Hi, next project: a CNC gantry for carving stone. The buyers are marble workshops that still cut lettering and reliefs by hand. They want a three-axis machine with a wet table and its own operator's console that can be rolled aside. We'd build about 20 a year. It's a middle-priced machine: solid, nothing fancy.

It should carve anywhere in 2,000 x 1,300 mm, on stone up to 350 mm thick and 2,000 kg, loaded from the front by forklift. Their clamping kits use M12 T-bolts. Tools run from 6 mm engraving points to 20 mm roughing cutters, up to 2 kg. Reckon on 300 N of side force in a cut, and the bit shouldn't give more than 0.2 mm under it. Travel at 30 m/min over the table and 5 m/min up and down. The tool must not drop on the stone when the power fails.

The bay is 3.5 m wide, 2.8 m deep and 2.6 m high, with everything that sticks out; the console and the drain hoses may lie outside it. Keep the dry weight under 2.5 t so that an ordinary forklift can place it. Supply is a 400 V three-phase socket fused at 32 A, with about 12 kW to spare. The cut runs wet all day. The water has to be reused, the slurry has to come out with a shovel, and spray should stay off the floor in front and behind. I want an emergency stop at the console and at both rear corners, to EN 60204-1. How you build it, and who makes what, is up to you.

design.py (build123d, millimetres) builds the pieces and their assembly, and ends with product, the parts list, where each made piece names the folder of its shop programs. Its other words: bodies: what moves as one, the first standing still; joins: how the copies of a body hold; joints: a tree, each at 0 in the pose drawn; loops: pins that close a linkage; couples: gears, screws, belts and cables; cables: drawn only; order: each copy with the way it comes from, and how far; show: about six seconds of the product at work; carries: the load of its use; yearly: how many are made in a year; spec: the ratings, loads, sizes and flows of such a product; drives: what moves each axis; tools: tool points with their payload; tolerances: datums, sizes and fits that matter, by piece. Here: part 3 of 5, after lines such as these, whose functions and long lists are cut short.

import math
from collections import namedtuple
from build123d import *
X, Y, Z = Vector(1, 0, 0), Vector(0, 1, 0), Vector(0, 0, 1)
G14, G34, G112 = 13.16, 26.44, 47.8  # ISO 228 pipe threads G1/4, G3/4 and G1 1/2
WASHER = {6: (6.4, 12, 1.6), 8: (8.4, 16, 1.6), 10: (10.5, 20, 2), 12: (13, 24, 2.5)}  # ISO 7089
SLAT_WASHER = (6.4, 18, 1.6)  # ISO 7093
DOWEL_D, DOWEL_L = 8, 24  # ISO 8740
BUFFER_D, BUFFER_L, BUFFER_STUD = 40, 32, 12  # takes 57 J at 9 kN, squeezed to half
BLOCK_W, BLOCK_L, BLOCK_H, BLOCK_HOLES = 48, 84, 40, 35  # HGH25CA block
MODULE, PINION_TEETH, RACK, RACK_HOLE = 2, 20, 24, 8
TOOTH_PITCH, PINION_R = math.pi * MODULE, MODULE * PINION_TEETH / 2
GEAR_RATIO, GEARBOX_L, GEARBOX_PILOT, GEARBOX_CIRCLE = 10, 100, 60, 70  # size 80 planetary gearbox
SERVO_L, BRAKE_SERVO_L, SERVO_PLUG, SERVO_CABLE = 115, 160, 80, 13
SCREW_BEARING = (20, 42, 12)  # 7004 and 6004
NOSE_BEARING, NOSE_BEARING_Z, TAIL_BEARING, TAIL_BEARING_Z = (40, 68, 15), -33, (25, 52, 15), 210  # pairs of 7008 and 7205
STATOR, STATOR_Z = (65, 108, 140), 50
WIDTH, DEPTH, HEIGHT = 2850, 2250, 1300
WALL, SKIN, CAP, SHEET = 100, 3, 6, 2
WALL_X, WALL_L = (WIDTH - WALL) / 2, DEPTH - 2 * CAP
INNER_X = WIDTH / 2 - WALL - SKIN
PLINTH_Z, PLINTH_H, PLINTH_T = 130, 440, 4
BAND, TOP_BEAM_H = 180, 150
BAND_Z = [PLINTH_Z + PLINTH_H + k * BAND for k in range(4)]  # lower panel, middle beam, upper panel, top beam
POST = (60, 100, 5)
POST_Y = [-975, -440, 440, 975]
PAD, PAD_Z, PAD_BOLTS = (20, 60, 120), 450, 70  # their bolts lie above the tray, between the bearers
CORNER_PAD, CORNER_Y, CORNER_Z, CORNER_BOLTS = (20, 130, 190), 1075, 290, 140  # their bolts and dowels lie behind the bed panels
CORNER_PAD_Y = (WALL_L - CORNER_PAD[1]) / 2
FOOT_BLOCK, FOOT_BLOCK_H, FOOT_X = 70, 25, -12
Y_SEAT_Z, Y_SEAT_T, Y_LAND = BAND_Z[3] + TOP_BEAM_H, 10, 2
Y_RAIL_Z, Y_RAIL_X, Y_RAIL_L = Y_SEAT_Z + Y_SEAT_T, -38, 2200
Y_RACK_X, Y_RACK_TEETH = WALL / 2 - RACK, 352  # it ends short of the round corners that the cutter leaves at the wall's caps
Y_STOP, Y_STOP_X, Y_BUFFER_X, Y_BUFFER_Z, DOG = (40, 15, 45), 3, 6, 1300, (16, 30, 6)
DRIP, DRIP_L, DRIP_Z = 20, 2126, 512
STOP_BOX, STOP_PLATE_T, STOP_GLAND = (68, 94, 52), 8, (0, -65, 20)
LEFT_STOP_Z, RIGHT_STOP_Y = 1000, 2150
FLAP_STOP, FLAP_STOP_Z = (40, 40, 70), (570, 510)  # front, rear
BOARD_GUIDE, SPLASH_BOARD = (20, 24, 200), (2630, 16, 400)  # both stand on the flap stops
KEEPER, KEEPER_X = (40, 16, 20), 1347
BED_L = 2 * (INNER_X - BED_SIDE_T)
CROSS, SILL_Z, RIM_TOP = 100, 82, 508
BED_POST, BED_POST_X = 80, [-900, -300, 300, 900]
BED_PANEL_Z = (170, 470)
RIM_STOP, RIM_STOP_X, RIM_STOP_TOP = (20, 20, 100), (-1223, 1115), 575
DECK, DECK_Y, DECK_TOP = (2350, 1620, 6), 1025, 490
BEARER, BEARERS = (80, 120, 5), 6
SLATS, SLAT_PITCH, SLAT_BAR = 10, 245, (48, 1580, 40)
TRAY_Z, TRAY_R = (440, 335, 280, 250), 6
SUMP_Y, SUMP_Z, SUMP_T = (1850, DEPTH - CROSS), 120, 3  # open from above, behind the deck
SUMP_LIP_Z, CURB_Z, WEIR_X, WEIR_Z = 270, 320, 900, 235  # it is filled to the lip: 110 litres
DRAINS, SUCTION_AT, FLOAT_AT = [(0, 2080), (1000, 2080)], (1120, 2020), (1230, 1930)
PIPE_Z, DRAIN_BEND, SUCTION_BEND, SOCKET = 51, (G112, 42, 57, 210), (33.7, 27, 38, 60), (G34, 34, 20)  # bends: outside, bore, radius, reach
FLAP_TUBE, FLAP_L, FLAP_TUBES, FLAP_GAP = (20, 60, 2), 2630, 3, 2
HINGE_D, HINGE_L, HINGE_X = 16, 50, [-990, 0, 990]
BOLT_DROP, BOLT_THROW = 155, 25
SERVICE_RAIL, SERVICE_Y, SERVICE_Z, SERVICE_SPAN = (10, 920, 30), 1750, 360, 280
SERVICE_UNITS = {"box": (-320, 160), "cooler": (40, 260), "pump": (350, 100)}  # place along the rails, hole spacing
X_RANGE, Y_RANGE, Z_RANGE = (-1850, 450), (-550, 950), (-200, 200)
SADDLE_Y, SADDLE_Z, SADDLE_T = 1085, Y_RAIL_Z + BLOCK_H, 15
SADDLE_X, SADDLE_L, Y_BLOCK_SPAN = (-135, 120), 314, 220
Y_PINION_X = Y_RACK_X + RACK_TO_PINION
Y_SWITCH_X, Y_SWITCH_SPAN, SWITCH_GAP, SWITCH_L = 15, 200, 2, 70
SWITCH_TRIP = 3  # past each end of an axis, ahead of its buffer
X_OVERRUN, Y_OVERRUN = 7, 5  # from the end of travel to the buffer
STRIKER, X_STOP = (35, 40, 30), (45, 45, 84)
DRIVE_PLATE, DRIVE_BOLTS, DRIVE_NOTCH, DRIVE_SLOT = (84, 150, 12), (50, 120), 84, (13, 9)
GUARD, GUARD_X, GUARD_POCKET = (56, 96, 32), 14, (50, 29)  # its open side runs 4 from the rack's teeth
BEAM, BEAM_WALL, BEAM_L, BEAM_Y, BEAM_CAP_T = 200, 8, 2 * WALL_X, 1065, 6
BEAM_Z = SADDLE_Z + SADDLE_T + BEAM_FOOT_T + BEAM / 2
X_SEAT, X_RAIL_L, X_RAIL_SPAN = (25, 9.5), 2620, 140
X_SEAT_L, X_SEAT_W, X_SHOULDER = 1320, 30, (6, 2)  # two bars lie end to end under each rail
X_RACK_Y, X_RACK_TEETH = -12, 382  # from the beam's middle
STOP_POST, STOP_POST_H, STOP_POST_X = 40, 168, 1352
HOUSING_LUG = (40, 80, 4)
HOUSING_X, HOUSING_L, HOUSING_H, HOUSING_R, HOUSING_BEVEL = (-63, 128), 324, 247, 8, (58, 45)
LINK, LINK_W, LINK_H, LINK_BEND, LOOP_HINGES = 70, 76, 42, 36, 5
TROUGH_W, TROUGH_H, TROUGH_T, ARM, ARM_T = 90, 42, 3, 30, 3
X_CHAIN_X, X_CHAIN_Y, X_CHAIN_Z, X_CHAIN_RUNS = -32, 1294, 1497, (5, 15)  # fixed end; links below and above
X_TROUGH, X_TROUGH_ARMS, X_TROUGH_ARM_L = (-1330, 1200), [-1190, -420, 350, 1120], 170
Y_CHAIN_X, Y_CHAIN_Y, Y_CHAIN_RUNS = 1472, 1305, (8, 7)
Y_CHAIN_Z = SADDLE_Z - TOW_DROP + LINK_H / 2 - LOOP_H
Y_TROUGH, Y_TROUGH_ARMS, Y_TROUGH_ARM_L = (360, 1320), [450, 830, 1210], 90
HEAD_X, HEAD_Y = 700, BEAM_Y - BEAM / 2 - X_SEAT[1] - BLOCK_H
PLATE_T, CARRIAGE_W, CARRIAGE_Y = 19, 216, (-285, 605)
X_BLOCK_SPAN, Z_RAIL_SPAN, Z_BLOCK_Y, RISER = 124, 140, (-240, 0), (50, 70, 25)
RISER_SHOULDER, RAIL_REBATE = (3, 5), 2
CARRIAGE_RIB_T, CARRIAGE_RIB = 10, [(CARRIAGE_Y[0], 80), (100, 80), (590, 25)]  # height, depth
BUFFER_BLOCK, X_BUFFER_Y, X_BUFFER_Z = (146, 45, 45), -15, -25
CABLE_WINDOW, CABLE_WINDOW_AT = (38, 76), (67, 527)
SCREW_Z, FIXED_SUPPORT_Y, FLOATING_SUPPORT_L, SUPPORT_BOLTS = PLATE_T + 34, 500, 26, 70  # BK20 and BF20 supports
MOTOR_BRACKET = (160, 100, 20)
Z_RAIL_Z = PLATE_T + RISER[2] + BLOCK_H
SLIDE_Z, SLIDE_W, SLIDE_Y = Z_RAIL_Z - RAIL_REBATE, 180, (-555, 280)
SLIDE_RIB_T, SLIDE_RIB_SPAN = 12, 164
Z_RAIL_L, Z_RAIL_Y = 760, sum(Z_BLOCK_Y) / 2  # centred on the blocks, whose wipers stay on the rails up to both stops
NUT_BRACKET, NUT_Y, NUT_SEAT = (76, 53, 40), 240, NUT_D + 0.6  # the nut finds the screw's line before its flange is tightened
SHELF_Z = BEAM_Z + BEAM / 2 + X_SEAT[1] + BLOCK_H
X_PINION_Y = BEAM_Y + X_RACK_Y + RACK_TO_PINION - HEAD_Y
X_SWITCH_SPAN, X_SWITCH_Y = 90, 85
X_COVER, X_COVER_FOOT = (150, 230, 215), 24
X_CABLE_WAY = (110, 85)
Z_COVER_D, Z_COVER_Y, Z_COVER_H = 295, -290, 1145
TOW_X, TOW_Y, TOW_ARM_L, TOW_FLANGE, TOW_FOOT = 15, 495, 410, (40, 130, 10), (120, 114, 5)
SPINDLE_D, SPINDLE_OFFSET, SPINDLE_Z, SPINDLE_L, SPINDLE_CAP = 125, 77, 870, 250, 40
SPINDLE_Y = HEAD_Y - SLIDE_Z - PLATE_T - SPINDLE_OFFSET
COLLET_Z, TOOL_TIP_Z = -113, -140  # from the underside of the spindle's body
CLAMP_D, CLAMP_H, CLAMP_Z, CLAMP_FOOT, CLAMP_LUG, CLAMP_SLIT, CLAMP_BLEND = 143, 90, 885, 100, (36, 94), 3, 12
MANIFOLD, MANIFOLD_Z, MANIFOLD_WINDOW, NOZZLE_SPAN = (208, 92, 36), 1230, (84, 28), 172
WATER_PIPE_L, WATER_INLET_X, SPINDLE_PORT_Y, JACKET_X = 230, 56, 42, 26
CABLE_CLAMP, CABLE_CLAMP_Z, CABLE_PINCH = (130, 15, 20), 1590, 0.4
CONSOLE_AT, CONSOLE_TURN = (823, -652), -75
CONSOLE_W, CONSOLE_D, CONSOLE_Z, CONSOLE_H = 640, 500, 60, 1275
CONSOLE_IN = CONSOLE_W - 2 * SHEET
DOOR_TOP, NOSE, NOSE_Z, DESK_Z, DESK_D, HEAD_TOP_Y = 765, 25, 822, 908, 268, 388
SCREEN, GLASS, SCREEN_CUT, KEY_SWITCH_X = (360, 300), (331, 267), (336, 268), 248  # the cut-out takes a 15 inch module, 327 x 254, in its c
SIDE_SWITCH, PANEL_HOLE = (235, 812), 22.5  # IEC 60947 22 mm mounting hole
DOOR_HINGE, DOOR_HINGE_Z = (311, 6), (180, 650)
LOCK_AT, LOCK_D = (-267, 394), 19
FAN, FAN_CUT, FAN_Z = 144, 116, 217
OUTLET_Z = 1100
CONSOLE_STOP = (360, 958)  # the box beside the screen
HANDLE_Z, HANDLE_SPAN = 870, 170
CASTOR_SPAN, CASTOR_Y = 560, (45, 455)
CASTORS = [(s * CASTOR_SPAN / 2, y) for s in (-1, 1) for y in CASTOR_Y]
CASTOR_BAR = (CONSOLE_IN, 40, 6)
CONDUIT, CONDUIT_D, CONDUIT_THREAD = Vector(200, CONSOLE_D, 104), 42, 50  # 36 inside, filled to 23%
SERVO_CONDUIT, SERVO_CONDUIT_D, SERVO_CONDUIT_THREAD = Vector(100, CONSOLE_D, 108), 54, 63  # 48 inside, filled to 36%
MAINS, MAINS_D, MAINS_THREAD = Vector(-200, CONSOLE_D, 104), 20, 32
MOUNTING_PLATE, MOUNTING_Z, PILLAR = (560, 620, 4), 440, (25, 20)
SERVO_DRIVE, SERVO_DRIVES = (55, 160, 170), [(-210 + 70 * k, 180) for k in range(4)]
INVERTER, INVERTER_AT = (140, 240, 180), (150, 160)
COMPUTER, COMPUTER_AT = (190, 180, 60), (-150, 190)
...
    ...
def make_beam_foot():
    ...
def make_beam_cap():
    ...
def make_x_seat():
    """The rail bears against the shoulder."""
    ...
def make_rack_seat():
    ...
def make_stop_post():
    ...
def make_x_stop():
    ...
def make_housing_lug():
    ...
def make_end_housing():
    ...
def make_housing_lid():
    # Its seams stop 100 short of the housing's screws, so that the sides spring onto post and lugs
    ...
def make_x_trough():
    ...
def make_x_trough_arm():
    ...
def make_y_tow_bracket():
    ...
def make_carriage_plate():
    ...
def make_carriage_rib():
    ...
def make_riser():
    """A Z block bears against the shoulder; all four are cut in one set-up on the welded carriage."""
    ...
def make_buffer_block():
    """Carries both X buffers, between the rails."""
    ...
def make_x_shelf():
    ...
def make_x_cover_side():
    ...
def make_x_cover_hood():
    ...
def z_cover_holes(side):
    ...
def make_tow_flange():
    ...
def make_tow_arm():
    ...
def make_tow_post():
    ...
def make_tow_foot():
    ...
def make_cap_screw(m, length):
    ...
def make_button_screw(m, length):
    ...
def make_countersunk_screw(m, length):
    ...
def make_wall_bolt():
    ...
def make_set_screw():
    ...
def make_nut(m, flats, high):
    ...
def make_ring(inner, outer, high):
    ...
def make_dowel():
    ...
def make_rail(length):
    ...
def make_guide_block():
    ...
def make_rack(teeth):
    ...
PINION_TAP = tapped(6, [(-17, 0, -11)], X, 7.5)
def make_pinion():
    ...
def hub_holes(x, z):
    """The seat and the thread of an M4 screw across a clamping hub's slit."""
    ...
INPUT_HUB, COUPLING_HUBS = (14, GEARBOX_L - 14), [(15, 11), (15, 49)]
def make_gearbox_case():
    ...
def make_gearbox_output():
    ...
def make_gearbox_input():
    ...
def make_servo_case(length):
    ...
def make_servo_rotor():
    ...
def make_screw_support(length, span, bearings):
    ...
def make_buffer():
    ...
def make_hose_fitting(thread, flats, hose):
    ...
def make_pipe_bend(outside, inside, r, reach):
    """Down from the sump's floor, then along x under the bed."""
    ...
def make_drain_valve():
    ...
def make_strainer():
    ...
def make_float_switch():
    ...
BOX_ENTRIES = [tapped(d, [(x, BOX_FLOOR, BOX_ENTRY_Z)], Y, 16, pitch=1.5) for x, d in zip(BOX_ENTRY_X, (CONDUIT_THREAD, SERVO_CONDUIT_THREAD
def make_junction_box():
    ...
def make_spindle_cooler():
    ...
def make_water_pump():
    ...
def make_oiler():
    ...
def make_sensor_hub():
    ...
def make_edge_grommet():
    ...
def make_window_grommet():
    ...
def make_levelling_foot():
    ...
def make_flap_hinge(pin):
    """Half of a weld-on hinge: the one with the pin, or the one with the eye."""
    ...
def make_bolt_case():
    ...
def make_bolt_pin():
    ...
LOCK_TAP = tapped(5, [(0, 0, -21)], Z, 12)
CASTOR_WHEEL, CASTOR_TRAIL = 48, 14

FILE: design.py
def make_castor_wheel():
    with BuildPart() as part:
        rod(CASTOR_WHEEL, -10.9, 10.9, X)
        fillet(part.edges().filter_by(GeomType.CIRCLE), 3)
        bore(6.1, -11, 11, X)
    return part.part


HANDLE_TAP = tapped(6, [(0, 0, 0)], Z, 16)


def make_handle_end():
    with BuildPart() as part:
        prism(rounded(26, 26, 6), Plane.XY, 0, 30)
        taper(30, 22, -20, 32, X, [(0, 0, 34)])
        bore(14, 10, 32, X, [(0, 0, 34)])
        drill(HANDLE_TAP)
    return part.part


def make_handle_bar():
    with BuildPart() as part:
        rod(14, *row(2, HANDLE_SPAN - 20), X, [(0, 0, 34)])
    return part.part


# ---------------------------------------------------------------- bought: controls

def make_screen_case():
    with BuildPart() as part:
        prism(rounded(*SCREEN, 4), Plane.XY, 0, 4)
        prism(rounded(SCREEN_CUT[0] - 2, SCREEN_CUT[1] - 2, 4), Plane.XY, -42, 0)
        block(GLASS[0] + 3, GLASS[1] + 3, (0.5, 4), Mode.SUBTRACT)
        drill(SCREEN_HOLES)
    return part.part


def make_screen_gasket():
    with BuildPart() as part:
        block(*GLASS, (0, 1))
        block(GLASS[0] - 12, GLASS[1] - 12, (0, 1), Mode.SUBTRACT)
    return part.part


def make_screen_glass():
    return bar((*GLASS, 2))


def make_keyboard():
    with BuildPart() as part:
        prism(rounded(420, 140, 8), Plane.XY, 0, 13)
        with Locations((0, 0, 15)), GridLocations(19, 20, 21, 6):
            Box(16, 17, 4)
    return part.part


def make_mouse():
    with BuildPart() as part:
        prism(rounded(58, 104, 26), Plane.XY, 0, 28)
        fillet(part.edges().group_by(Axis.Z)[-1], 20)
    return part.part


def make_filter(deep):
    """A louvred grille over a filter mat; the deep one holds the fan."""
    with BuildPart() as part:
        prism(rounded(FAN, FAN, 8), Plane.XY, 0, 4)
        prism(rounded(FAN_CUT - 2, FAN_CUT - 2, 4), Plane.XY, -deep, 12)
        prism(slots(100, 5, [(0, y) for y in row(10, 10)]), Plane.XY, 4, 12, Mode.SUBTRACT)
        bore(106, -deep, 5)
        drill(FAN_HOLES)
    return part.part


def make_control_unit(size):
    """A drive, inverter or computer: a case on a finned heat sink, with a screw tab at each end, and its sockets."""
    wide, long, deep = size
    with BuildPart() as part:
        block(wide, long + 30, (0, 3))
        block(wide, long, (3, deep - 8))
        with Locations((0, 0, 5 + deep / 6)), GridLocations(7, 0, wide // 7 - 1, 1):
            Box(5, long, deep / 3, mode=Mode.SUBTRACT)
        for y in row(3, long / 3):
            block(wide - 24, (y - 12, y + 12), (deep - 8, deep))
        drill(tab_holes(size))
    return part.part


def make_inverter():
    case = make_control_unit(INVERTER)
    with BuildPart() as part:
        add(case)
        for x in row(2, 76):  # fans, under the heat sink
            prism(rounded(58, 58, 4, (x, 35)), Plane.XZ, INVERTER[1] / 2, INVERTER[1] / 2 + 15)
            bore(54, 0, 15, -Y, [(x, -INVERTER[1] / 2, 35)])
    return part.part


def make_braking_resistor():
    long, wide, deep = RESISTOR
    with BuildPart() as part:
        block(long, wide - 20, (0, 3))
        block(long - 32, wide, (0, deep))
        with Locations((0, 0, deep)), GridLocations(0, 8, 1, 6):
            Box(long, 4, 6, mode=Mode.SUBTRACT)
        drill(RESISTOR_HOLES)
    return part.part


def make_din_rail(length):
    """EN 60715, 35 x 7.5."""
    with BuildPart() as part:
        block(length, 27, (0, 7.5))
        block(length, 35, (6.5, 7.5))
        block(length, 25, (1, 7.5), Mode.SUBTRACT)
        drill(din_holes(length))
    return part.part


def make_din_unit(name):
    wide, deep, _ = DIN_UNITS[name]
    with BuildPart() as part:
        block(wide, 86, (3, deep - 14))
        block(wide, 45, (deep - 14, deep))
        block(wide, 35, (6.5, 7.5), Mode.SUBTRACT)
        block(wide, 32, (3, 6.5), Mode.SUBTRACT)
    return part.part


def make_wire_duct():
    with BuildPart() as part:
        block(DIN_L, 40, (0, 40))
        block(DIN_L, 36, (2, 40), Mode.SUBTRACT)
        with Locations((0, 0, 26)), GridLocations(20, 0, 24, 1):
            Box(8, 40, 28, mode=Mode.SUBTRACT)
        drill(DUCT_HOLES)
    return part.part


def make_motion_board():
    with BuildPart() as part:
        block(*MOTION_BOARD, (0, BOARD_T))
        for y in ((-48, -38), (38, 48)):
            block(120, y, (BOARD_T, 14))
        block(24, 24, (BOARD_T, 4))
        block((-80, -58), 16, (BOARD_T, 15))  # RJ45
        drill(board_holes(MOTION_BOARD))
    return part.part


# ---------------------------------------------------------------- the work

def rosette(z, reach, petals):
    taper(0.7 * reach, 0.4 * reach, z, z + 16)
    taper(0.5 * reach, 0.25 * reach, z, z + 12, at=[(x, 1.7 * y, 0) for x, y, _ in circle_of(1.5 * reach, 0, range(0, 360, 360 // petals))])


def make_framed_relief():
    with BuildPart() as part:
        block(380, 710, (0, 55))
        block(350, 680, (20, 55), Mode.SUBTRACT)
        rosette(20, 160, 10)
    return part.part


def make_marble_slab():
    return bar((340, 570, 20))


def make_flower_relief():
    with BuildPart() as part:
        block(290, 670, (0, 15))
        rosette(15, 130, 8)
    return part.part


# ---------------------------------------------------------------- places

def on(frames, *places):
    return [frame * place for frame in frames for place in places]


def seats(frames, *tables, lift=0):
    """Where the screws' heads bear in these holes."""
    return on(frames, *[aim(Vector(p) + h.along * ((h.sink[1] if h.sink else 0) - lift), -h.along) for h in tables for p in h.points])


def chain_links(frame, runs):
    """The place of each link's first hinge, from the fixed end round the loop to the towed end."""
    places, at = [], Vector()
    for k in range(sum(runs) + LOOP_HINGES - 1):
        angle = 180 - LINK_BEND * min(max(k - runs[0] + 1, 0), LOOP_HINGES)
        places.append(frame * Pos(at) * Rot(0, -angle, 0))
        at += X.rotate(Axis.Y, -angle) * LINK
    return places


HALF_TURN, QUARTER_TURN, UPRIGHT = Rot(0, 0, 180), Rot(0, 0, 90), Rot(90, 0, 0)
SIDES = [(-1, HALF_TURN), (1, Rot())]
WALLS = [Pos(s * WALL_X, DEPTH / 2) * turn for s, turn in SIDES]
ENDS = [Pos(), Pos(0, DEPTH) * HALF_TURN]
HINGE_LINES = on(ENDS, Pos(0, -HINGE_D / 2, RIM_TOP))
FLAPS = [HINGE_LINES[0], HINGE_LINES[1] * Rot(180, 0, 0)]  # the front one hangs, the rear one stands
SERVICE = {unit: Plane((WIDTH / 2 + SERVICE_RAIL[0], SERVICE_Y + y, SERVICE_Z), Y, X).location for unit, (y, _) in SERVICE_UNITS.items()}
SADDLES = [Pos(s * WALL_X, SADDLE_Y, SADDLE_Z) * turn for s, turn in SIDES]
BEAM_BACK = [Pos(x, BEAM_Y + BEAM / 2, BEAM_Z + BEAM_UNIT_Z) * Rot(-90, 0, 0) for x, _ in BEAM_UNITS]
HEAD = Pos(HEAD_X, HEAD_Y, BEAM_Z) * UPRIGHT
SHELF = Pos(HEAD_X, HEAD_Y, SHELF_Z)
DRIVES = [*on(SADDLES, Pos(Y_PINION_X, 0)), SHELF * Pos(0, X_PINION_Y) * QUARTER_TURN]
PINIONS = [frame * Rot(0, 0, math.degrees(rolled / PINION_R)) for frame, rolled in zip(DRIVES, (DEPTH / 2 - SADDLE_Y, SADDLE_Y - DEPTH / 2, -HEAD_X))]
SCREW_AXIS = Pos(HEAD_X, HEAD_Y - SCREW_Z, BEAM_Z)
Z_MOTOR = SCREW_AXIS * Pos(0, 0, CARRIAGE_Y[1] + MOTOR_BRACKET[2]) * HALF_TURN
SPINDLE_AXIS = Pos(HEAD_X, SPINDLE_Y)
SPINDLE, MANIFOLD_AT = SPINDLE_AXIS * Pos(0, 0, SPINDLE_Z), SPINDLE_AXIS * Pos(0, 0, MANIFOLD_Z)
CHAINS = {"X": chain_links(Pos(X_CHAIN_X, X_CHAIN_Y, X_CHAIN_Z), X_CHAIN_RUNS), "Y": chain_links(Pos(Y_CHAIN_X, Y_CHAIN_Y, Y_CHAIN_Z) * QUARTER_TURN, Y_CHAIN_RUNS)}
CONSOLE = Pos(*CONSOLE_AT) * Rot(0, 0, CONSOLE_TURN)
MOUNTING = CONSOLE * Pos(0, CONSOLE_D - SHEET - PILLAR[1], MOUNTING_Z) * UPRIGHT
PANEL = MOUNTING * Pos(0, 0, MOUNTING_PLATE[2])
Y_ENDS = [(SADDLE_Y + travel, s) for travel, s in zip(Y_RANGE, (-1, 1))]
Y_STOP_REACH = (SADDLE_L + Y_STOP[1]) / 2 + Y_OVERRUN + BUFFER_L
X_STOP_REACH = (BUFFER_BLOCK[0] + X_STOP[0]) / 2 + X_OVERRUN + BUFFER_L
X_RAIL_LINES = [Pos(0, BEAM_Y - BEAM / 2, BEAM_Z + s * X_RAIL_SPAN / 2) * UPRIGHT * turn for s, turn in SIDES]
DOG_REACH = SWITCH_TRIP + DOG[1] / 2
TABLE_TOP = DECK_TOP + SLAT_BAR[2]

AT = {}  # the place of each copy, by piece
AT["Wall plinth"] = on(WALLS, Pos(0, 0, PLINTH_Z))
AT["Plinth post"] = on(WALLS, *[Pos(0, y, PLINTH_Z + PLINTH_T) for y in POST_Y])

AT["Wall pad"] = on(WALLS, *[Pos((PAD[0] - WALL) / 2, y, PAD_Z - PAD[2] / 2) for y in POST_Y])
AT["Corner pad"] = on(WALLS, *[Pos((CORNER_PAD[0] - WALL) / 2, 0, CORNER_Z) * Rot(turn, 0, 0) * Pos(0, CORNER_PAD_Y, -CORNER_PAD[2] / 2) for turn in (180, 0)])
AT["Foot block"] = on(WALLS, *[Pos(FOOT_X, y, PLINTH_Z - FOOT_BLOCK_H) for y in POST_Y])
AT["Wall post"] = on(WALLS, *[Pos(0, y, z) for z in BAND_Z[::2] for y in POST_Y])
AT["Middle beam"] = on(WALLS, Pos(0, 0, BAND_Z[1] + BAND / 2))
AT["Top beam"] = on(WALLS, Pos(0, 0, BAND_Z[3] + TOP_BEAM_H / 2))
AT["Y seat"] = on(WALLS, Pos(0, 0, Y_SEAT_Z))
AT["Wall skin"] = on(WALLS, Pos(-WALL / 2 - SKIN, 0, PLINTH_Z))
AT["Drip strip"] = on(WALLS, Pos(-WALL / 2 - SKIN, 0, DRIP_Z))
AT["Wall cap"] = [Pos(s * (WALL_X - SKIN / 2), y, PLINTH_Z) for s, _ in SIDES for y in (CAP / 2, DEPTH - CAP / 2)]
AT["Y stop"] = [Pos(s * (WALL_X + Y_STOP_X), y + e * Y_STOP_REACH, Y_RAIL_Z + Y_LAND) * turn for s, turn in SIDES for y, e in Y_ENDS]
AT["Switch dog"] = [Pos(s * (WALL_X + Y_SWITCH_X), y + e * (Y_SWITCH_SPAN / 2 + DOG_REACH), Y_RAIL_Z + Y_LAND) for s, _ in SIDES for y, e in Y_ENDS]
AT["Switch dog"] += [Pos(HEAD_X + travel + x, HEAD_Y + X_SWITCH_Y, BEAM_Z + BEAM / 2) * QUARTER_TURN for travel, x in zip(X_RANGE, row(2, X_SWITCH_SPAN + 2 * DOG_REACH))]
AT["Flap stop"] = [Pos(s * (INNER_X - FLAP_STOP[0] / 2), 0) * end * Pos(0, FLAP_TUBE[0] + FLAP_STOP[1] / 2, z) for s, _ in SIDES for end, z in zip(ENDS, FLAP_STOP_Z)]
BOARD_SEATS = [end * Pos(0, FLAP_TUBE[0] + FLAP_STOP[1] / 2, z + FLAP_STOP[2]) for end, z in zip(ENDS, FLAP_STOP_Z)]
AT["Board guide"] = [Pos(s * INNER_X, seat.position.Y, seat.position.Z) * turn for s, turn in SIDES for seat in BOARD_SEATS]
AT["Splash board"] = on(BOARD_SEATS, Pos(0, SKIN - BOARD_GUIDE[1] / 2))
AT["Bolt keeper"] = [Pos(s * KEEPER_X, 0, BOLT_DROP - KEEPER[2] / 2) * line for s, _ in SIDES for line in HINGE_LINES]
AT["Service bar"] = [Pos((WIDTH + SERVICE_RAIL[0]) / 2, SERVICE_Y, SERVICE_Z + z - SERVICE_RAIL[2] / 2) for z in row(2, SERVICE_SPAN)]
AT["Y trough arm"] = [Pos(WIDTH / 2, y, Y_CHAIN_Z - (LINK_H + ARM) / 2 - TROUGH_T) for y in Y_TROUGH_ARMS]
AT["Y trough"] = [Pos(Y_CHAIN_X, sum(Y_TROUGH) / 2, Y_CHAIN_Z - LINK_H / 2) * QUARTER_TURN]
AT["Wall panel"] = on(WALLS, *[Pos(POST[0] / 2, 0, z) for z in BAND_Z[::2]])
AT["Panel screw, thread lock"] = seats(AT["Wall panel"], WALL_PANEL_HOLES)
AT["Levelling foot"] = on(WALLS, *[Pos(FOOT_X, y) for y in POST_Y])
AT["Foot nut"] = on(AT["Foot block"], Pos(0, 0, -21.5))

AT["Bed side"] = on(WALLS, Pos(BED_L / 2 - WALL_X, 0, SILL_Z))
AT["Cross tube"] = on(ENDS, Pos(0, CROSS / 2, SILL_Z + CROSS / 2))
AT["Rim tube"] = on(ENDS, Pos(0, CROSS / 2, RIM_TOP - CROSS / 2))
AT["Rim stop"] = [Pos(RIM_STOP_X[0], CROSS + RIM_STOP[1] / 2, RIM_STOP_TOP - RIM_STOP[2]), Pos(RIM_STOP_X[1], CROSS - RIM_STOP[1], RIM_TOP + RIM_STOP[0] / 2) * Rot(0, 90, 0)]
AT["Bed post"] = on(ENDS, *[Pos(x, BED_POST / 2, SILL_Z + CROSS) for x in BED_POST_X])
AT["Bed panel"] = on(ENDS, Pos(0, -SHEET / 2, BED_PANEL_Z[0]))
AT["Bed panel screw, thread lock"] = seats(AT["Bed panel"], BED_PANEL_HOLES)
AT["Water tray"] = [Pos(0, CROSS, TRAY_Z[0])]
AT["Sump"], AT["Weir"] = [Pos()], [Pos(WEIR_X, 0)]
AT["Drain bend"] = [Pos(*at, SUMP_Z) * QUARTER_TURN for at in DRAINS]
AT["Drain valve"] = [Plane((x, y + DRAIN_BEND[3], PIPE_Z), -X, Y).location for x, y in DRAINS]
AT["Suction bend"] = [Pos(*SUCTION_AT, SUMP_Z)]
AT["Sump socket"] = [*[Pos(*at, SUMP_Z + SUMP_T) for at in (SUCTION_AT, FLOAT_AT)], Pos(*SUCTION_AT, PIPE_Z) * aim(X * SUCTION_BEND[3], X)]
AT["Strainer"], AT["Float switch"], AT["Suction fitting"] = ([socket * Pos(0, 0, SOCKET[2])] for socket in AT["Sump socket"])
AT["Bearer"] = [Pos(0, DECK_Y + y, DECK_TOP - DECK[2] - BEARER[1] / 2) for y in BEARER_Y]
AT["Deck"] = [Pos(0, DECK_Y, DECK_TOP - DECK[2])]
AT["Deck screw"] = seats(AT["Deck"], DECK_HOLES)
AT["Slat bar"] = [Pos(x, DECK_Y, DECK_TOP) * dict(SIDES)[s] for x, s in SLAT_BARS]
AT["Slat washer"] = seats(AT["Slat bar"], SLAT_HOLES)
AT["Slat screw"] = seats(AT["Slat bar"], SLAT_HOLES, lift=SLAT_WASHER[2])
AT["Wall washer"] = seats(AT["Bed side"], BED_SIDE_BOLTS)
AT["Wall bolt"] = seats(AT["Bed side"], BED_SIDE_BOLTS, lift=WASHER[12][2])
AT["Wall dowel"] = seats(AT["Bed side"], BED_SIDE_DOWELS, lift=-DOWEL_L)
FLAP_ROWS = [Pos(0, -(HINGE_D + FLAP_TUBE[0]) / 2, -FLAP_GAP - (k + 0.5) * FLAP_TUBE[1]) for k in range(FLAP_TUBES)]
AT["Flap tube"], AT["Flap edge tube"] = on(FLAPS, *FLAP_ROWS[:-1]), on(FLAPS, FLAP_ROWS[-1])
AT["Flap hinge pin"], AT["Flap hinge eye"] = (on(frames, *[Pos(x, 0) for x in HINGE_X]) for frames in (HINGE_LINES, FLAPS))
AT["Bolt case"] = AT["Bolt pin"] = on(FLAPS, Pos(-FLAP_L / 2, 0, -BOLT_DROP) * Rot(0, 180, 0), Pos(FLAP_L / 2, 0, -BOLT_DROP))
AT["Bolt case screw"] = seats(AT["Flap edge tube"], FLAP_HOLES)
AT["Flap spacer"] = seats(AT["Flap edge tube"], FLAP_HOLES, lift=-FLAP_TUBE[0])
AT["Junction box"], AT["Spindle cooler"], AT["Water pump"] = ([place] for place in SERVICE.values())
AT["Service screw, thread lock"] = [p for unit, place in SERVICE.items() for p in seats([place], service_holes(unit))]

AT["Y rail"] = on(WALLS, Pos(Y_RAIL_X, 0, Y_RAIL_Z) * QUARTER_TURN)
AT["Y rail screw"] = seats(AT["Y rail"], rail_holes(Y_RAIL_L))
AT["Y block"] = on(SADDLES, *[Pos(Y_RAIL_X, y, -BLOCK_H) * QUARTER_TURN for y in row(2, Y_BLOCK_SPAN)])
AT["Y rack"] = on(WALLS, Pos(Y_RACK_X, 0, Y_RAIL_Z) * Rot(0, 0, -90))
AT["Y rack screw"] = seats(AT["Y rack"], rack_holes(Y_RACK_TEETH))
AT["Y buffer"] = [aim((stop * Pos(Y_STOP_TAP.points[0]) * Pos(0, Y_STOP[1] / 2)).position - Y * (e * Y_STOP[1] / 2), Y * -e) for stop, e in zip(AT["Y stop"], (-1, 1) * 2)]
AT["Saddle"] = SADDLES
AT["Y block screw"] = seats(SADDLES, SADDLE_BLOCK_HOLES)
AT["Y striker"] = on(SADDLES, *[Pos(Y_BUFFER_X, y, -STRIKER[2]) for y in STRIKER_Y])
AT["Striker screw"] = seats(SADDLES, SADDLE_STRIKER_HOLES)
AT["Beam foot"] = AT["End housing"] = on(SADDLES, Pos(0, 0, SADDLE_T))
AT["Beam washer"] = seats(SADDLES, SADDLE_BOLT_HOLES)
AT["Beam screw"] = seats(SADDLES, SADDLE_BOLT_HOLES, lift=WASHER[10][2])
AT["Beam dowel"] = seats(AT["Beam foot"], BEAM_FOOT_DOWELS, lift=-DOWEL_L / 2)
AT["Bridge beam"] = [Pos(0, BEAM_Y, BEAM_Z)]
AT["Beam cap"] = [Pos(s * BEAM_L / 2, BEAM_Y, BEAM_Z) * Rot(0, 90 * s, 0) for s, _ in SIDES]
AT["X seat"] = on(X_RAIL_LINES, *[Pos(x, 0) for x in row(2, X_SEAT_L)])
AT["Rack seat"] = [Pos(0, BEAM_Y + X_RACK_Y + RACK / 2, BEAM_Z + BEAM / 2)]
AT["Stop post"] = [Pos(s * STOP_POST_X, BEAM_Y - (BEAM + STOP_POST) / 2, BEAM_Z) * Rot(0, 90 - 90 * s, 0) * Pos(0, 0, -STOP_POST_H / 2) for s, _ in SIDES]
AT["X stop"] = [Pos(HEAD_X + travel + s * X_STOP_REACH, BEAM_Y - (BEAM + X_STOP[1]) / 2, BEAM_Z - X_STOP[2] / 2) for travel, (s, _) in zip(X_RANGE, SIDES)]
AT["Housing lug"] = [Pos(s * STOP_POST_X, BEAM_Y + (BEAM + HOUSING_LUG[1]) / 2, BEAM_Z - STOP_POST_H / 2 + z) for s, _ in SIDES for z in (0, X_RAIL_SPAN)]
AT["X trough arm"] = [Pos(x, BEAM_Y + BEAM / 2, X_CHAIN_Z - (LINK_H + ARM) / 2 - TROUGH_T) for x in X_TROUGH_ARMS]
AT["X trough"] = [Pos(sum(X_TROUGH) / 2, X_CHAIN_Y, X_CHAIN_Z - LINK_H / 2)]
AT["X rail"] = on(X_RAIL_LINES, Pos(0, 0, X_SEAT[1]))
AT["X rail screw"] = seats(AT["X rail"], rail_holes(X_RAIL_L))
AT["X rack"] = on(AT["Rack seat"], Pos(0, -RACK / 2, X_SEAT[1]))
AT["X rack screw"] = seats(AT["X rack"], rack_holes(X_RACK_TEETH))
AT["Housing lid"] = on(AT["End housing"], Pos(0, 0, HOUSING_H))
AT["Housing screw, thread lock"] = seats(AT["End housing"], *HOUSING_HOLES)
AT["Y tow bracket"] = SADDLES[1:]
AT["Tow bracket washer"] = on(SADDLES[1:], *[Pos(x, y, SADDLE_T) for x, y, _ in Y_TOW_TAPS[0].points])
AT["Tow bracket screw"] = on(AT["Tow bracket washer"], Pos(0, 0, WASHER[6][2]))
AT["Sensor hub"] = [BEAM_BACK[0], HEAD * Pos(0, HEAD_HUB_Y) * Rot(180, 0, 0)]
AT["Oiler"] = BEAM_BACK[1:]
AT["Unit screw, thread lock"] = seats(AT["Oiler"], OILER_HOLES) + seats(AT["Sensor hub"], HUB_HOLES)

AT["Drive plate"] = on(DRIVES, Pos(0, 0, -DRIVE_PLATE[2]))
AT["Gearbox case"] = AT["Gearbox input"] = DRIVES
AT["Gearbox output"] = AT["Pinion"] = PINIONS
AT["Pinion set screw, thread lock"] = seats(PINIONS, PINION_TAP, lift=-1)
AT["Hub screw, thread lock"] = seats(DRIVES, hub_holes(*INPUT_HUB)[0])
AT["Gearbox screw"] = seats(AT["Drive plate"], DRIVE_PLATE_HOLES)
AT["Pinion guard"] = on(AT["Drive plate"], Pos(0, 0, -GUARD[2]))
AT["Guard screw"] = seats(AT["Pinion guard"], GUARD_HOLES)
AT["Servo case"] = AT["Servo rotor"] = [frame * Pos(0, 0, GEARBOX_L) * Rot(0, 0, turn) for frame, turn in zip(DRIVES, (180, 0, 90))]
AT["Servo screw"] = seats([*AT["Servo case"], Z_MOTOR], SERVO_HOLES)
AT["Drive washer"] = on(DRIVES, *[Pos(p) for p in grid(*DRIVE_BOLTS, SADDLE_T)])
AT["Drive screw"] = on(AT["Drive washer"], Pos(0, 0, WASHER[8][2]))

AT["X block"] = on([HEAD], *[Pos(x, y, -BLOCK_H) for x, y, _ in X_BLOCKS])
AT["Carriage plate"] = [HEAD]
AT["X block screw"] = seats([HEAD], CARRIAGE_X_HOLES)
AT["Carriage rib"] = on([HEAD], *[Pos(x, 0, PLATE_T) for x in row(2, Z_RAIL_SPAN + BLOCK_W + 2 * RISER_SHOULDER[0] + CARRIAGE_RIB_T)])
AT["Riser"] = on([HEAD], *[Pos(x, y, PLATE_T) * Rot(0, 0, 180 * (x < 0)) for x, y in Z_BLOCKS])
AT["Buffer block"] = [HEAD * Pos(0, X_BUFFER_Y, -BUFFER_BLOCK[2])]
AT["Buffer block screw"] = seats([HEAD], CARRIAGE_BUFFER_HOLES)
AT["X buffer"] = seats(AT["Buffer block"], *BUFFER_TAPS)
AT["Z block"] = on([HEAD], *[Plane((x, y, Z_RAIL_Z), Y, -Z).location for x, y in Z_BLOCKS])
AT["Z block screw"] = seats([HEAD], CARRIAGE_Z_HOLES)
AT["X shelf"] = [SHELF]
AT["Shelf screw"] = seats([HEAD], CARRIAGE_SHELF_HOLES)
AT["X cover side"] = on([SHELF], *[Pos(s * X_COVER[0] / 2, X_COVER[1] / 2, SADDLE_T) * turn for s, turn in SIDES])
AT["X cover hood"] = [SHELF * Pos(0, 0, SADDLE_T)]
AT["Edge grommet"] = on(AT["X cover hood"], Pos(0, X_CABLE_WAY[1], X_COVER[2]))
AT["X cover screw, thread lock"] = seats(AT["X cover side"], X_COVER_HOLES)
AT["Window grommet"] = [HEAD * Pos(*CABLE_WINDOW_AT)]
AT["Tow flange"] = [HEAD * Pos(TOW_X, TOW_Y) * Rot(180, 0, 0)]
AT["Tow arm"] = on(AT["Tow flange"], Pos(0, 0, TOW_FLANGE[2]))
AT["Tow post"] = [Pos(HEAD_X + TOW_X, TOW_POST_Y, TOW_POST_Z)]
AT["Tow foot"] = [Pos(*TOW_FOOT_AT, TOW_POST_Z - TOW_FOOT[2])]
AT["Tow screw"] = seats(AT["Tow flange"], TOW_FLANGE_HOLES)
AT["Floating support"], AT["Fixed support"] = ([HEAD * Pos(0, y, PLATE_T)] for y, _ in SUPPORTS)
AT["Support screw"] = [p for y, span in SUPPORTS for p in seats([HEAD * Pos(0, y, PLATE_T)], support_holes(span))]
AT["Support dowel"] = seats([HEAD], SUPPORT_DOWELS, lift=-DOWEL_L / 2)
AT["Floating bearing"] = [SCREW_AXIS * Pos(0, 0, -SCREW_BEARING[2] / 2)]
AT["Fixed bearing pair"] = [SCREW_AXIS * Pos(0, 0, SUPPORTS[1][0] - SCREW_BEARING[2])]
AT["Ball screw"] = [SCREW_AXIS]
AT["Screw lock nut"] = [SCREW_AXIS * Pos(0, 0, FIXED_SUPPORT_Y + 35)]
AT["Z buffer"] = on([SCREW_AXIS], Pos(0, 0, 13), Pos(0, 0, FIXED_SUPPORT_Y - 12))
AT["Coupling"] = [SCREW_AXIS * Pos(0, 0, FIXED_SUPPORT_Y + 51) * HALF_TURN]
AT["Coupling screw, thread lock"] = seats(AT["Coupling"], *[hub_holes(*hub)[0] for hub in COUPLING_HUBS])
AT["Motor bracket"] = [SCREW_AXIS * Pos(0, 0, CARRIAGE_Y[1])]
AT["Motor bracket screw"] = seats(AT["Motor bracket"], MOTOR_BRACKET_HOLES)
AT["Motor bracket dowel"] = seats(AT["Motor bracket"], MOTOR_BRACKET_DOWELS, lift=-32)
AT["Brake servo case"] = AT["Brake servo rotor"] = [Z_MOTOR]
AT["Z cover"] = AT["Z cover side"] = [Pos(HEAD_X, HEAD_Y, BEAM_Z + Z_COVER_Y)]
AT["Z cover lid"] = on(AT["Z cover"], Pos(0, 0, Z_COVER_H))
AT["Z cover screw, thread lock"] = seats(AT["Z cover"], z_cover_holes(-1), z_cover_holes(1))
AT["Switch nut"] = seats(SADDLES, SADDLE_SWITCH_TAPS) + seats([SHELF], SHELF_SWITCH_TAPS) + seats([HEAD], CARRIAGE_SWITCH_TAP, LOW_SWITCH_TAP)
SWITCH_REACH = [SADDLE_T + BLOCK_H - Y_LAND - DOG[2]] * 4 + [SADDLE_T + BLOCK_H + X_SEAT[1] - DOG[2]] * 2 + [SLIDE_Z - NUT_BRACKET[1]]
AT["Home switch"] = [nut * Pos(0, 0, SWITCH_GAP - reach) for nut, reach in zip(AT["Switch nut"], SWITCH_REACH)]
AT["Low switch"] = [AT["Switch nut"][-1] * Pos(0, 0, SWITCH_GAP - SWITCH_REACH[-1])]

AT["Z slide"] = [HEAD * Pos(0, 0, SLIDE_Z)]
AT["Slide rib"] = on(AT["Z slide"], *[Pos(x, 0, PLATE_T) for x in row(2, SLIDE_RIB_SPAN)])
AT["Z rail"] = on([HEAD], *[Plane((x, Z_RAIL_Y, Z_RAIL_Z), Y, -Z).location for x in row(2, Z_RAIL_SPAN)])
AT["Z rail screw"] = seats(AT["Z rail"], rail_holes(Z_RAIL_L))
AT["Ball nut"] = AT["Nut bracket"] = [SCREW_AXIS * Pos(0, 0, NUT_Y)]
AT["Nut flange screw"] = seats(AT["Ball nut"], NUT_HOLES)
AT["Nut bracket screw"] = seats(AT["Z slide"], SLIDE_NUT_HOLES)
AT["Nut bracket dowel"] = seats(AT["Nut bracket"], NUT_BRACKET_DOWELS, lift=-DOWEL_L / 2)
AT["Spindle clamp"] = [SPINDLE_AXIS * Pos(0, 0, CLAMP_Z)]
AT["Clamp foot screw"] = seats(AT["Z slide"], SLIDE_CLAMP_HOLES)
AT["Clamp screw"] = seats(AT["Spindle clamp"], CLAMP_HOLES)
AT["Spindle body"] = AT["Spindle cap"] = AT["Spindle shaft"] = [SPINDLE]
AT["Spindle stator"] = [SPINDLE * Pos(0, 0, STATOR_Z)]
AT["Nose bearing pair"] = [SPINDLE * Pos(0, 0, NOSE_BEARING_Z)]
AT["Tail bearing pair"] = [SPINDLE * Pos(0, 0, TAIL_BEARING_Z)]
AT["Collet"] = AT["Collet nut"] = [SPINDLE * Pos(0, 0, COLLET_Z)]
AT["Carving bit"] = [SPINDLE * Pos(0, 0, TOOL_TIP_Z)]
AT["Manifold"] = [MANIFOLD_AT]
AT["Manifold screw"] = seats(AT["Z slide"], SLIDE_MANIFOLD_HOLES)
AT["Manifold plug"] = seats([MANIFOLD_AT], *MANIFOLD_PLUG_TAPS)
AT["Inlet fitting"] = seats([MANIFOLD_AT], MANIFOLD_PORT_TAPS[1])
AT["Water pipe"] = on([MANIFOLD_AT], *[Pos(x, 0) for x in row(2, NOZZLE_SPAN)])
AT["Left nozzle"], AT["Right nozzle"] = ([pipe * Pos(0, 0, -WATER_PIPE_L) * Rot(0, 0, turn)] for pipe, turn in zip(AT["Water pipe"], (-35, -35)))
AT["Cable guide"] = on([SPINDLE_AXIS * Pos(0, SPINDLE_OFFSET - CABLE_CLAMP[1], CABLE_CLAMP_Z)], Pos(), Pos(0, 0, CABLE_CLAMP[2]) * Rot(180, 0, 0))
AT["Cable guide screw"] = seats(AT["Cable guide"][1:], CABLE_CLAMP_HOLES)

AT["Chain link"] = [place for links in CHAINS.values() for place in links[1:-1]]
AT["Chain anchor"] = [links[1] * Rot(0, 180, 0) for links in CHAINS.values()]
AT["Chain tow end"] = [links[-1] for links in CHAINS.values()]
AT["Fixed cable clamp"], AT["Towed cable clamp"] = AT["Chain anchor"], AT["Chain tow end"]
AT["Anchor screw"] = seats(AT["Chain anchor"], CHAIN_END_HOLES)
AT["Anchor nut"] = on(AT["Anchor screw"], aim((0, 0, -CHAIN_END_HOLES.depth - TROUGH_T), -Z))
AT["Chain screw, thread lock"] = seats(AT["Chain tow end"], CHAIN_END_HOLES)

AT["Console side"] = on([CONSOLE], *[Pos(x, 0) for x in row(2, CONSOLE_W - SHEET)])
AT["Console back"] = AT["Console desk"] = AT["Console head"] = AT["Console door"] = AT["Door frame"] = AT["Door seal"] = [CONSOLE]
AT["Door hinge pin"] = AT["Door hinge eye"] = on([CONSOLE], *[Pos(*DOOR_HINGE, z) for z in DOOR_HINGE_Z])
AT["Hinge screw, thread lock"] = seats([CONSOLE], DOOR_FRAME_HOLES)
AT["Lock barrel"] = AT["Lock core"] = AT["Lock cam"] = [CONSOLE * Pos(LOCK_AT[0], 0, LOCK_AT[1]) * UPRIGHT]
AT["Cam screw, thread lock"] = seats(AT["Lock core"], LOCK_TAP)
AT["Lock nut"] = on(AT["Lock barrel"], Pos(0, 0, -SHEET - 4))
AT["Filter fan"] = [CONSOLE * Pos(0, 0, FAN_Z) * UPRIGHT]
AT["Fan screw"] = seats(AT["Filter fan"], FAN_HOLES)
AT["Outlet filter"] = [CONSOLE * Pos(0, CONSOLE_D, OUTLET_Z) * HALF_TURN * UPRIGHT]
AT["Outlet screw"] = seats(AT["Outlet filter"], FAN_HOLES)
AT["Pillar"] = on([MOUNTING], *[Pos(x, y, -PILLAR[1]) for x, y, _ in MOUNTING_HOLES.points])
AT["Mounting plate"] = [MOUNTING]
AT["Mounting screw, thread lock"] = seats([MOUNTING], MOUNTING_HOLES)
AT["Servo drive"] = on([PANEL], *[Pos(*at) for at in SERVO_DRIVES])
AT["Inverter"] = [PANEL * Pos(*INVERTER_AT)]
AT["Braking resistor"], AT["Short top-hat strip"] = [PANEL * Pos(*RESISTOR_AT)], [PANEL * Pos(*TERMINALS_AT)]
AT["Top-hat strip"], AT["Wire duct"] = [PANEL * Pos(0, DIN_Y)], [PANEL * Pos(0, DUCT_Y)]
AT.update({name: [PANEL * Pos(*at) for at in places] for name, (_, _, places) in DIN_UNITS.items()})
AT["Switchgear screw, thread lock"] = [p for at, holes in PANEL_UNITS for p in seats([PANEL * Pos(*at)], holes)]
AT["Standoff"] = on([MOUNTING], *[Pos(x, y) for x, y, _ in STANDOFF_HOLES.points])
AT["Motion board"], AT["Relay board"] = ([MOUNTING * Pos(*at, STANDOFF)] for at, _ in PANEL_BOARDS)
AT["Board screw"] = on(AT["Standoff"], Pos(0, 0, STANDOFF + BOARD_T))
AT["Computer"] = [CONSOLE * Pos(*COMPUTER_AT, CONSOLE_Z + SHEET)]
AT["Computer screw, thread lock"] = seats(AT["Computer"], tab_holes(COMPUTER))
AT["Screen case"] = [CONSOLE * SCREEN_FACE]
AT["Screen gasket"], AT["Screen glass"] = (on(AT["Screen case"], Pos(0, 0, z)) for z in (0.5, 1.5))
AT["Screen screw"] = seats(AT["Screen case"], SCREEN_HOLES)
AT["Key switch"] = [CONSOLE * SCREEN_FACE * Pos(KEY_SWITCH_X, 0)]
AT["Side grommet"], AT["Main switch"] = ([CONSOLE * Plane((s * CONSOLE_W / 2, *SIDE_SWITCH), Y * s, X * s).location] for s, _ in SIDES)
AT["Stop plate"] = [CONSOLE * Plane((-CONSOLE_W / 2, *CONSOLE_STOP), -Y, -X).location, Plane((-WALL_X, DEPTH, LEFT_STOP_Z), -X, Y).location,
                    Plane((WIDTH / 2, RIGHT_STOP_Y, BAND_Z[1] + BAND / 2), Y, X).location]
AT["Stop box"] = on(AT["Stop plate"], Pos(0, 0, STOP_PLATE_T))
AT["Stop button"] = on(AT["Stop box"], Pos(0, 0, STOP_BOX[2]))
AT["Stop box screw, thread lock"] = seats(AT["Stop box"], STOP_BOX_HOLES)
AT["Panel nut"] = on(AT["Key switch"] + AT["Main switch"], Pos(0, 0, -SHEET - 5))

AT["Handle end"] = on([CONSOLE * Pos(0, -NOSE, HANDLE_Z) * UPRIGHT], Pos(-HANDLE_SPAN / 2, 0), Pos(HANDLE_SPAN / 2, 0) * HALF_TURN)
AT["Handle bar"] = [CONSOLE * Pos(0, -NOSE, HANDLE_Z) * UPRIGHT]
AT["Handle screw, thread lock"] = seats([CONSOLE], HANDLE_HOLES)
AT["Castor bar"] = on([CONSOLE], *[Pos(0, y, CONSOLE_Z + SHEET) for y in CASTOR_Y])
AT["Castor fork"] = on([CONSOLE], *[Pos(*at) for at in CASTORS])
AT["Castor wheel"] = on(AT["Castor fork"], Pos(0, CASTOR_TRAIL, CASTOR_WHEEL / 2))
AT["Castor nut"] = on(AT["Castor fork"], Pos(0, 0, CONSOLE_Z + SHEET + CASTOR_BAR[2]))
AT["Conduit gland"], AT["Servo gland"] = ([CONSOLE * aim(at, Y), *seats(AT["Junction box"], entry)] for at, entry in zip((CONDUIT, SERVO_CONDUIT), BOX_ENTRIES))
AT["Mains gland"] = [CONSOLE * aim(MAINS, Y)]
AT.update({f"{name} nut": [AT[name][0] * Pos(0, 0, -SHEET - 6)] for name in ("Conduit gland", "Servo gland", "Mains gland")})
AT["Clinch nut"] = on(seats([CONSOLE], FAN_NUT_HOLES, SCREEN_NUT_HOLES, COMPUTER_NUT_HOLES, OUTLET_NUT_HOLES), aim((0, 0, -SHEET), -Z))
AT["Earth stud"] = [*on([CONSOLE], aim((CONSOLE_IN / 2, 300, 720), -X), aim((CONSOLE_IN / 2, 150, 520), -X), aim((220, SHEET, 520), Y)),
                    aim((WIDTH / 2, 1250, SERVICE_Z), X), aim((1160, BEAM_Y + BEAM / 2, BEAM_Z - 65), Y), HEAD * aim((-35, 400, 0), -Z), HEAD * Pos(-45, -242, SLIDE_Z + PLATE_T)]
AT["Desk grommet"] = [CONSOLE * Pos(DESK_GROMMET)]
AT["Keyboard"], AT["Mouse"] = [CONSOLE * Pos(-85, 150, DESK_Z)], [CONSOLE * Pos(215, 130, DESK_Z)]

AT["Framed relief"] = [Pos(-933, 650, TABLE_TOP) * Rot(0, 0, -5)]
AT["Marble slab"] = [Pos(-510, 700, TABLE_TOP) * Rot(0, 0, -8)]
AT["Flower relief"] = [Pos(-140, 630, TABLE_TOP) * Rot(0, 0, -10)]

CAP_SCREWS = {  # ISO 4762: thread, length
    "Slat screw": (6, 25), "Service screw, thread lock": (6, 12), "Y rail screw": (6, 20), "Y rack screw": (6, 25), "Y block screw": (6, 16), "Beam screw": (10, 30),
    "X rail screw": (6, 20), "X rack screw": (6, 25), "Tow bracket screw": (6, 25), "Unit screw, thread lock": (5, 12), "Gearbox screw": (6, 16), "Guard screw": (6, 35), "Servo screw": (5, 16),
    "Drive screw": (8, 25), "X block screw": (6, 20), "Z block screw": (6, 45), "Shelf screw": (6, 25), "Tow screw": (8, 25), "Support screw": (8, 45),
    "Motor bracket screw": (8, 25), "Z rail screw": (6, 20), "Nut flange screw": (6, 20), "Nut bracket screw": (8, 25), "Clamp foot screw": (8, 25),
    "Clamp screw": (8, 25), "Manifold screw": (6, 25), "Cable guide screw": (5, 40), "Mounting screw, thread lock": (6, 12), "Board screw": (3, 8), "Handle screw, thread lock": (6, 16),
    "Hub screw, thread lock": (4, 12), "Coupling screw, thread lock": (4, 12), "Striker screw": (8, 25), "Buffer block screw": (8, 25), "Stop box screw, thread lock": (4, 12)}
BUTTON_SCREWS = {  # ISO 7380
    "Panel screw, thread lock": (5, 10), "Housing screw, thread lock": (5, 10), "X cover screw, thread lock": (5, 10), "Z cover screw, thread lock": (5, 10), "Cam screw, thread lock": (5, 10),
    "Bolt case screw": (4, 25), "Fan screw": (4, 10), "Switchgear screw, thread lock": (4, 8), "Computer screw, thread lock": (4, 8), "Screen screw": (4, 10),
    "Outlet screw": (4, 10), "Hinge screw, thread lock": (4, 6), "Bed panel screw, thread lock": (5, 10)}
COUNTERSUNK_SCREWS = {"Deck screw": (6, 12), "Chain screw, thread lock": (5, 10), "Anchor screw": (5, 16)}  # ISO 10642


def copies(name, piece):
    return [place * piece for place in AT[name]]


def screws(name):
    if name in COUNTERSUNK_SCREWS:
        return copies(name, make_countersunk_screw(*COUNTERSUNK_SCREWS[name]))
    return copies(name, make_cap_screw(*CAP_SCREWS[name]) if name in CAP_SCREWS else make_button_screw(*BUTTON_SCREWS[name]))


if __name__ == "__main__":
    assembly = Compound(children=[
        *copies("Wall plinth", make_wall_plinth()),  # Wall plinth
        *copies("Plinth post", make_plinth_post()),  # Plinth post
        *copies("Wall pad", make_wall_pad()),  # Wall pad
        *copies("Corner pad", make_corner_pad()),  # Corner pad
        *copies("Foot block", make_foot_block()),  # Foot block
        *copies("Wall post", make_wall_post()),  # Wall post
        *copies("Middle beam", make_middle_beam()),  # Middle beam
        *copies("Top beam", make_top_beam()),  # Top beam
        *copies("Y seat", make_y_seat()),  # Y seat
        *copies("Wall skin", make_wall_skin()),  # Wall skin
        *copies("Drip strip", make_drip_strip()),  # Drip strip
        *copies("Wall cap", make_wall_cap()),  # Wall cap
        *copies("Y stop", make_y_stop()),  # Y stop
        *copies("Switch dog", make_switch_dog()),  # Switch dog
        *copies("Flap stop", make_flap_stop()),  # Flap stop
        *copies("Board guide", make_board_guide()),  # Board guide
        *copies("Splash board", make_splash_board()),  # Splash board
        *copies("Bolt keeper", make_bolt_keeper()),  # Bolt keeper
        *copies("Service bar", make_service_bar()),  # Service bar
        *copies("Y trough arm", make_y_trough_arm()),  # Y trough arm
        *copies("Y trough", make_y_trough()),  # Y trough
        *copies("Wall panel", make_wall_panel()),  # Wall panel
        *screws("Panel screw, thread lock"),  # Panel screw, thread lock
        *copies("Levelling foot", make_levelling_foot()),  # Levelling foot
        *copies("Foot nut", make_nut(24, 36, 21.5)),  # Foot nut
        *copies("Bed side", make_bed_side()),  # Bed side
        *copies("Cross tube", make_cross_tube()),  # Cross tube
        *copies("Rim tube", make_rim_tube()),  # Rim tube
        *copies("Rim stop", make_rim_stop()),  # Rim stop
        *copies("Bed post", make_bed_post()),  # Bed post
        *copies("Bed panel", make_bed_panel()),  # Bed panel
        *screws("Bed panel screw, thread lock"),  # Bed panel screw, thread lock
        *copies("Water tray", make_water_tray()),  # Water tray
        *copies("Sump", make_sump()),  # Sump
        *copies("Weir", make_weir()),  # Weir
        *copies("Drain bend", make_pipe_bend(*DRAIN_BEND)),  # Drain bend
        *copies("Suction bend", make_pipe_bend(*SUCTION_BEND)),  # Suction bend
        *copies("Sump socket", make_ring(*SOCKET)),  # Sump socket
        *copies("Strainer", make_strainer()),  # Strainer
        *copies("Float switch", make_float_switch()),  # Float switch
        *copies("Suction fitting", make_hose_fitting(G34, 32, 22)),  # Suction fitting
        *copies("Drain valve", make_drain_valve()),  # Drain valve
        *copies("Bearer", make_bearer()),  # Bearer
        *copies("Deck", make_deck()),  # Deck
        *screws("Deck screw"),  # Deck screw
        *copies("Slat bar", make_slat_bar()),  # Slat bar
        *copies("Slat washer", make_ring(*SLAT_WASHER)),  # Slat washer
        *screws("Slat screw"),  # Slat screw
        *copies("Wall washer", make_ring(*WASHER[12])),  # Wall washer
        *copies("Wall bolt", make_wall_bolt()),  # Wall bolt
        *copies("Wall dowel", make_dowel()),  # Wall dowel
        *copies("Flap tube", make_flap_tube()),  # Flap tube
        *copies("Flap edge tube", make_flap_edge_tube()),  # Flap edge tube
        *copies("Flap hinge pin", make_flap_hinge(True)),  # Flap hinge pin
        *copies("Flap hinge eye", make_flap_hinge(False)),  # Flap hinge eye
        *copies("Flap spacer", make_ring(4.3, 7, FLAP_TUBE[0] - FLAP_TUBE[2])),  # Flap spacer
        *copies("Bolt case", make_bolt_case()),  # Bolt case
        *copies("Bolt pin", make_bolt_pin()),  # Bolt pin
        *screws("Bolt case screw"),  # Bolt case screw
        *copies("Junction box", make_junction_box()),  # Junction box
        *copies("Spindle cooler", make_spindle_cooler()),  # Spindle cooler
        *copies("Water pump", make_water_pump()),  # Water pump
        *screws("Service screw, thread lock"),  # Service screw, thread lock
        *copies("Y rail", make_rail(Y_RAIL_L)),  # Y rail
        *screws("Y rail screw"),  # Y rail screw
        *copies("Y block", make_guide_block()),  # Y block
        *copies("Y rack", make_rack(Y_RACK_TEETH)),  # Y rack
        *screws("Y rack screw"),  # Y rack screw
        *copies("Y buffer", make_buffer()),  # Y buffer
        *copies("Saddle", make_saddle()),  # Saddle
        *screws("Y block screw"),  # Y block screw
        *copies("Y striker", make_y_striker()),  # Y striker
        *screws("Striker screw"),  # Striker screw
        *copies("Beam foot", make_beam_foot()),  # Beam foot
        *copies("End housing", make_end_housing()),  # End housing
        *copies("Beam washer", make_ring(*WASHER[10])),  # Beam washer
        *screws("Beam screw"),  # Beam screw
        *copies("Beam dowel", make_dowel()),  # Beam dowel
        *copies("Bridge beam", make_bridge_beam()),  # Bridge beam
        *copies("Beam cap", make_beam_cap()),  # Beam cap
        *copies("X seat", make_x_seat()),  # X seat
        *copies("Rack seat", make_rack_seat()),  # Rack seat
        *copies("Stop post", make_stop_post()),  # Stop post
        *copies("X stop", make_x_stop()),  # X stop
        *copies("Housing lug", make_housing_lug()),  # Housing lug
        *copies("X trough arm", make_x_trough_arm()),  # X trough arm
        *copies("X trough", make_x_trough()),  # X trough
        *copies("X rail", make_rail(X_RAIL_L)),  # X rail
        *screws("X rail screw"),  # X rail screw
        *copies("X rack", make_rack(X_RACK_TEETH)),  # X rack
        *screws("X rack screw"),  # X rack screw
        *copies("X buffer", make_buffer()),  # X buffer
        *copies("Housing lid", make_housing_lid()),  # Housing lid
        *screws("Housing screw, thread lock"),  # Housing screw, thread lock
        *copies("Y tow bracket", make_y_tow_bracket()),  # Y tow bracket
        *copies("Tow bracket washer", make_ring(*WASHER[6])),  # Tow bracket washer
        *screws("Tow bracket screw"),  # Tow bracket screw
        *copies("Sensor hub", make_sensor_hub()),  # Sensor hub
        *copies("Oiler", make_oiler()),  # Oiler
        *screws("Unit screw, thread lock"),  # Unit screw, thread lock
        *copies("Drive plate", make_drive_plate()),  # Drive plate
        *copies("Gearbox case", make_gearbox_case()),  # Gearbox case
        *copies("Gearbox input", make_gearbox_input()),  # Gearbox input
        *copies("Gearbox output", make_gearbox_output()),  # Gearbox output
        *copies("Pinion", make_pinion()),  # Pinion
        *copies("Pinion set screw, thread lock", make_set_screw()),  # Pinion set screw, thread lock
        *screws("Hub screw, thread lock"),  # Hub screw, thread lock
        *screws("Gearbox screw"),  # Gearbox screw
        *copies("Pinion guard", make_pinion_guard()),  # Pinion guard
        *screws("Guard screw"),  # Guard screw
        *copies("Servo case", make_servo_case(SERVO_L)),  # Servo case
        *copies("Servo rotor", make_servo_rotor()),  # Servo rotor
        *screws("Servo screw"),  # Servo screw
        *copies("Drive washer", make_ring(*WASHER[8])),  # Drive washer
        *screws("Drive screw"),  # Drive screw
        *copies("X block", make_guide_block()),  # X block
        *copies("Carriage plate", make_carriage_plate()),  # Carriage plate
        *copies("Carriage rib", make_carriage_rib()),  # Carriage rib
        *copies("Buffer block", make_buffer_block()),  # Buffer block
        *screws("Buffer block screw"),  # Buffer block screw
        *screws("X block screw"),  # X block screw
        *copies("Riser", make_riser()),  # Riser
        *copies("Z block", make_guide_block()),  # Z block
        *screws("Z block screw"),  # Z block screw
        *copies("X shelf", make_x_shelf()),  # X shelf
        *screws("Shelf screw"),  # Shelf screw
        *copies("X cover side", make_x_cover_side()),  # X cover side
        *copies("X cover hood", make_x_cover_hood()),  # X cover hood
        *copies("Edge grommet", make_edge_grommet()),  # Edge grommet
        *screws("X cover screw, thread lock"),  # X cover screw, thread lock
        *copies("Window grommet", make_window_grommet()),  # Window grommet
        *copies("Tow flange", make_tow_flange()),  # Tow flange
        *copies("Tow arm", make_tow_arm()),  # Tow arm
        *copies("Tow post", make_tow_post()),  # Tow post
        *copies("Tow foot", make_tow_foot()),  # Tow foot
        *screws("Tow screw"),  # Tow screw
        *copies("Floating support", make_screw_support(FLOATING_SUPPORT_L, SUPPORTS[0][1], 1)),  # Floating support
        *copies("Fixed support", make_screw_support(35, SUPPORTS[1][1], 2)),  # Fixed support
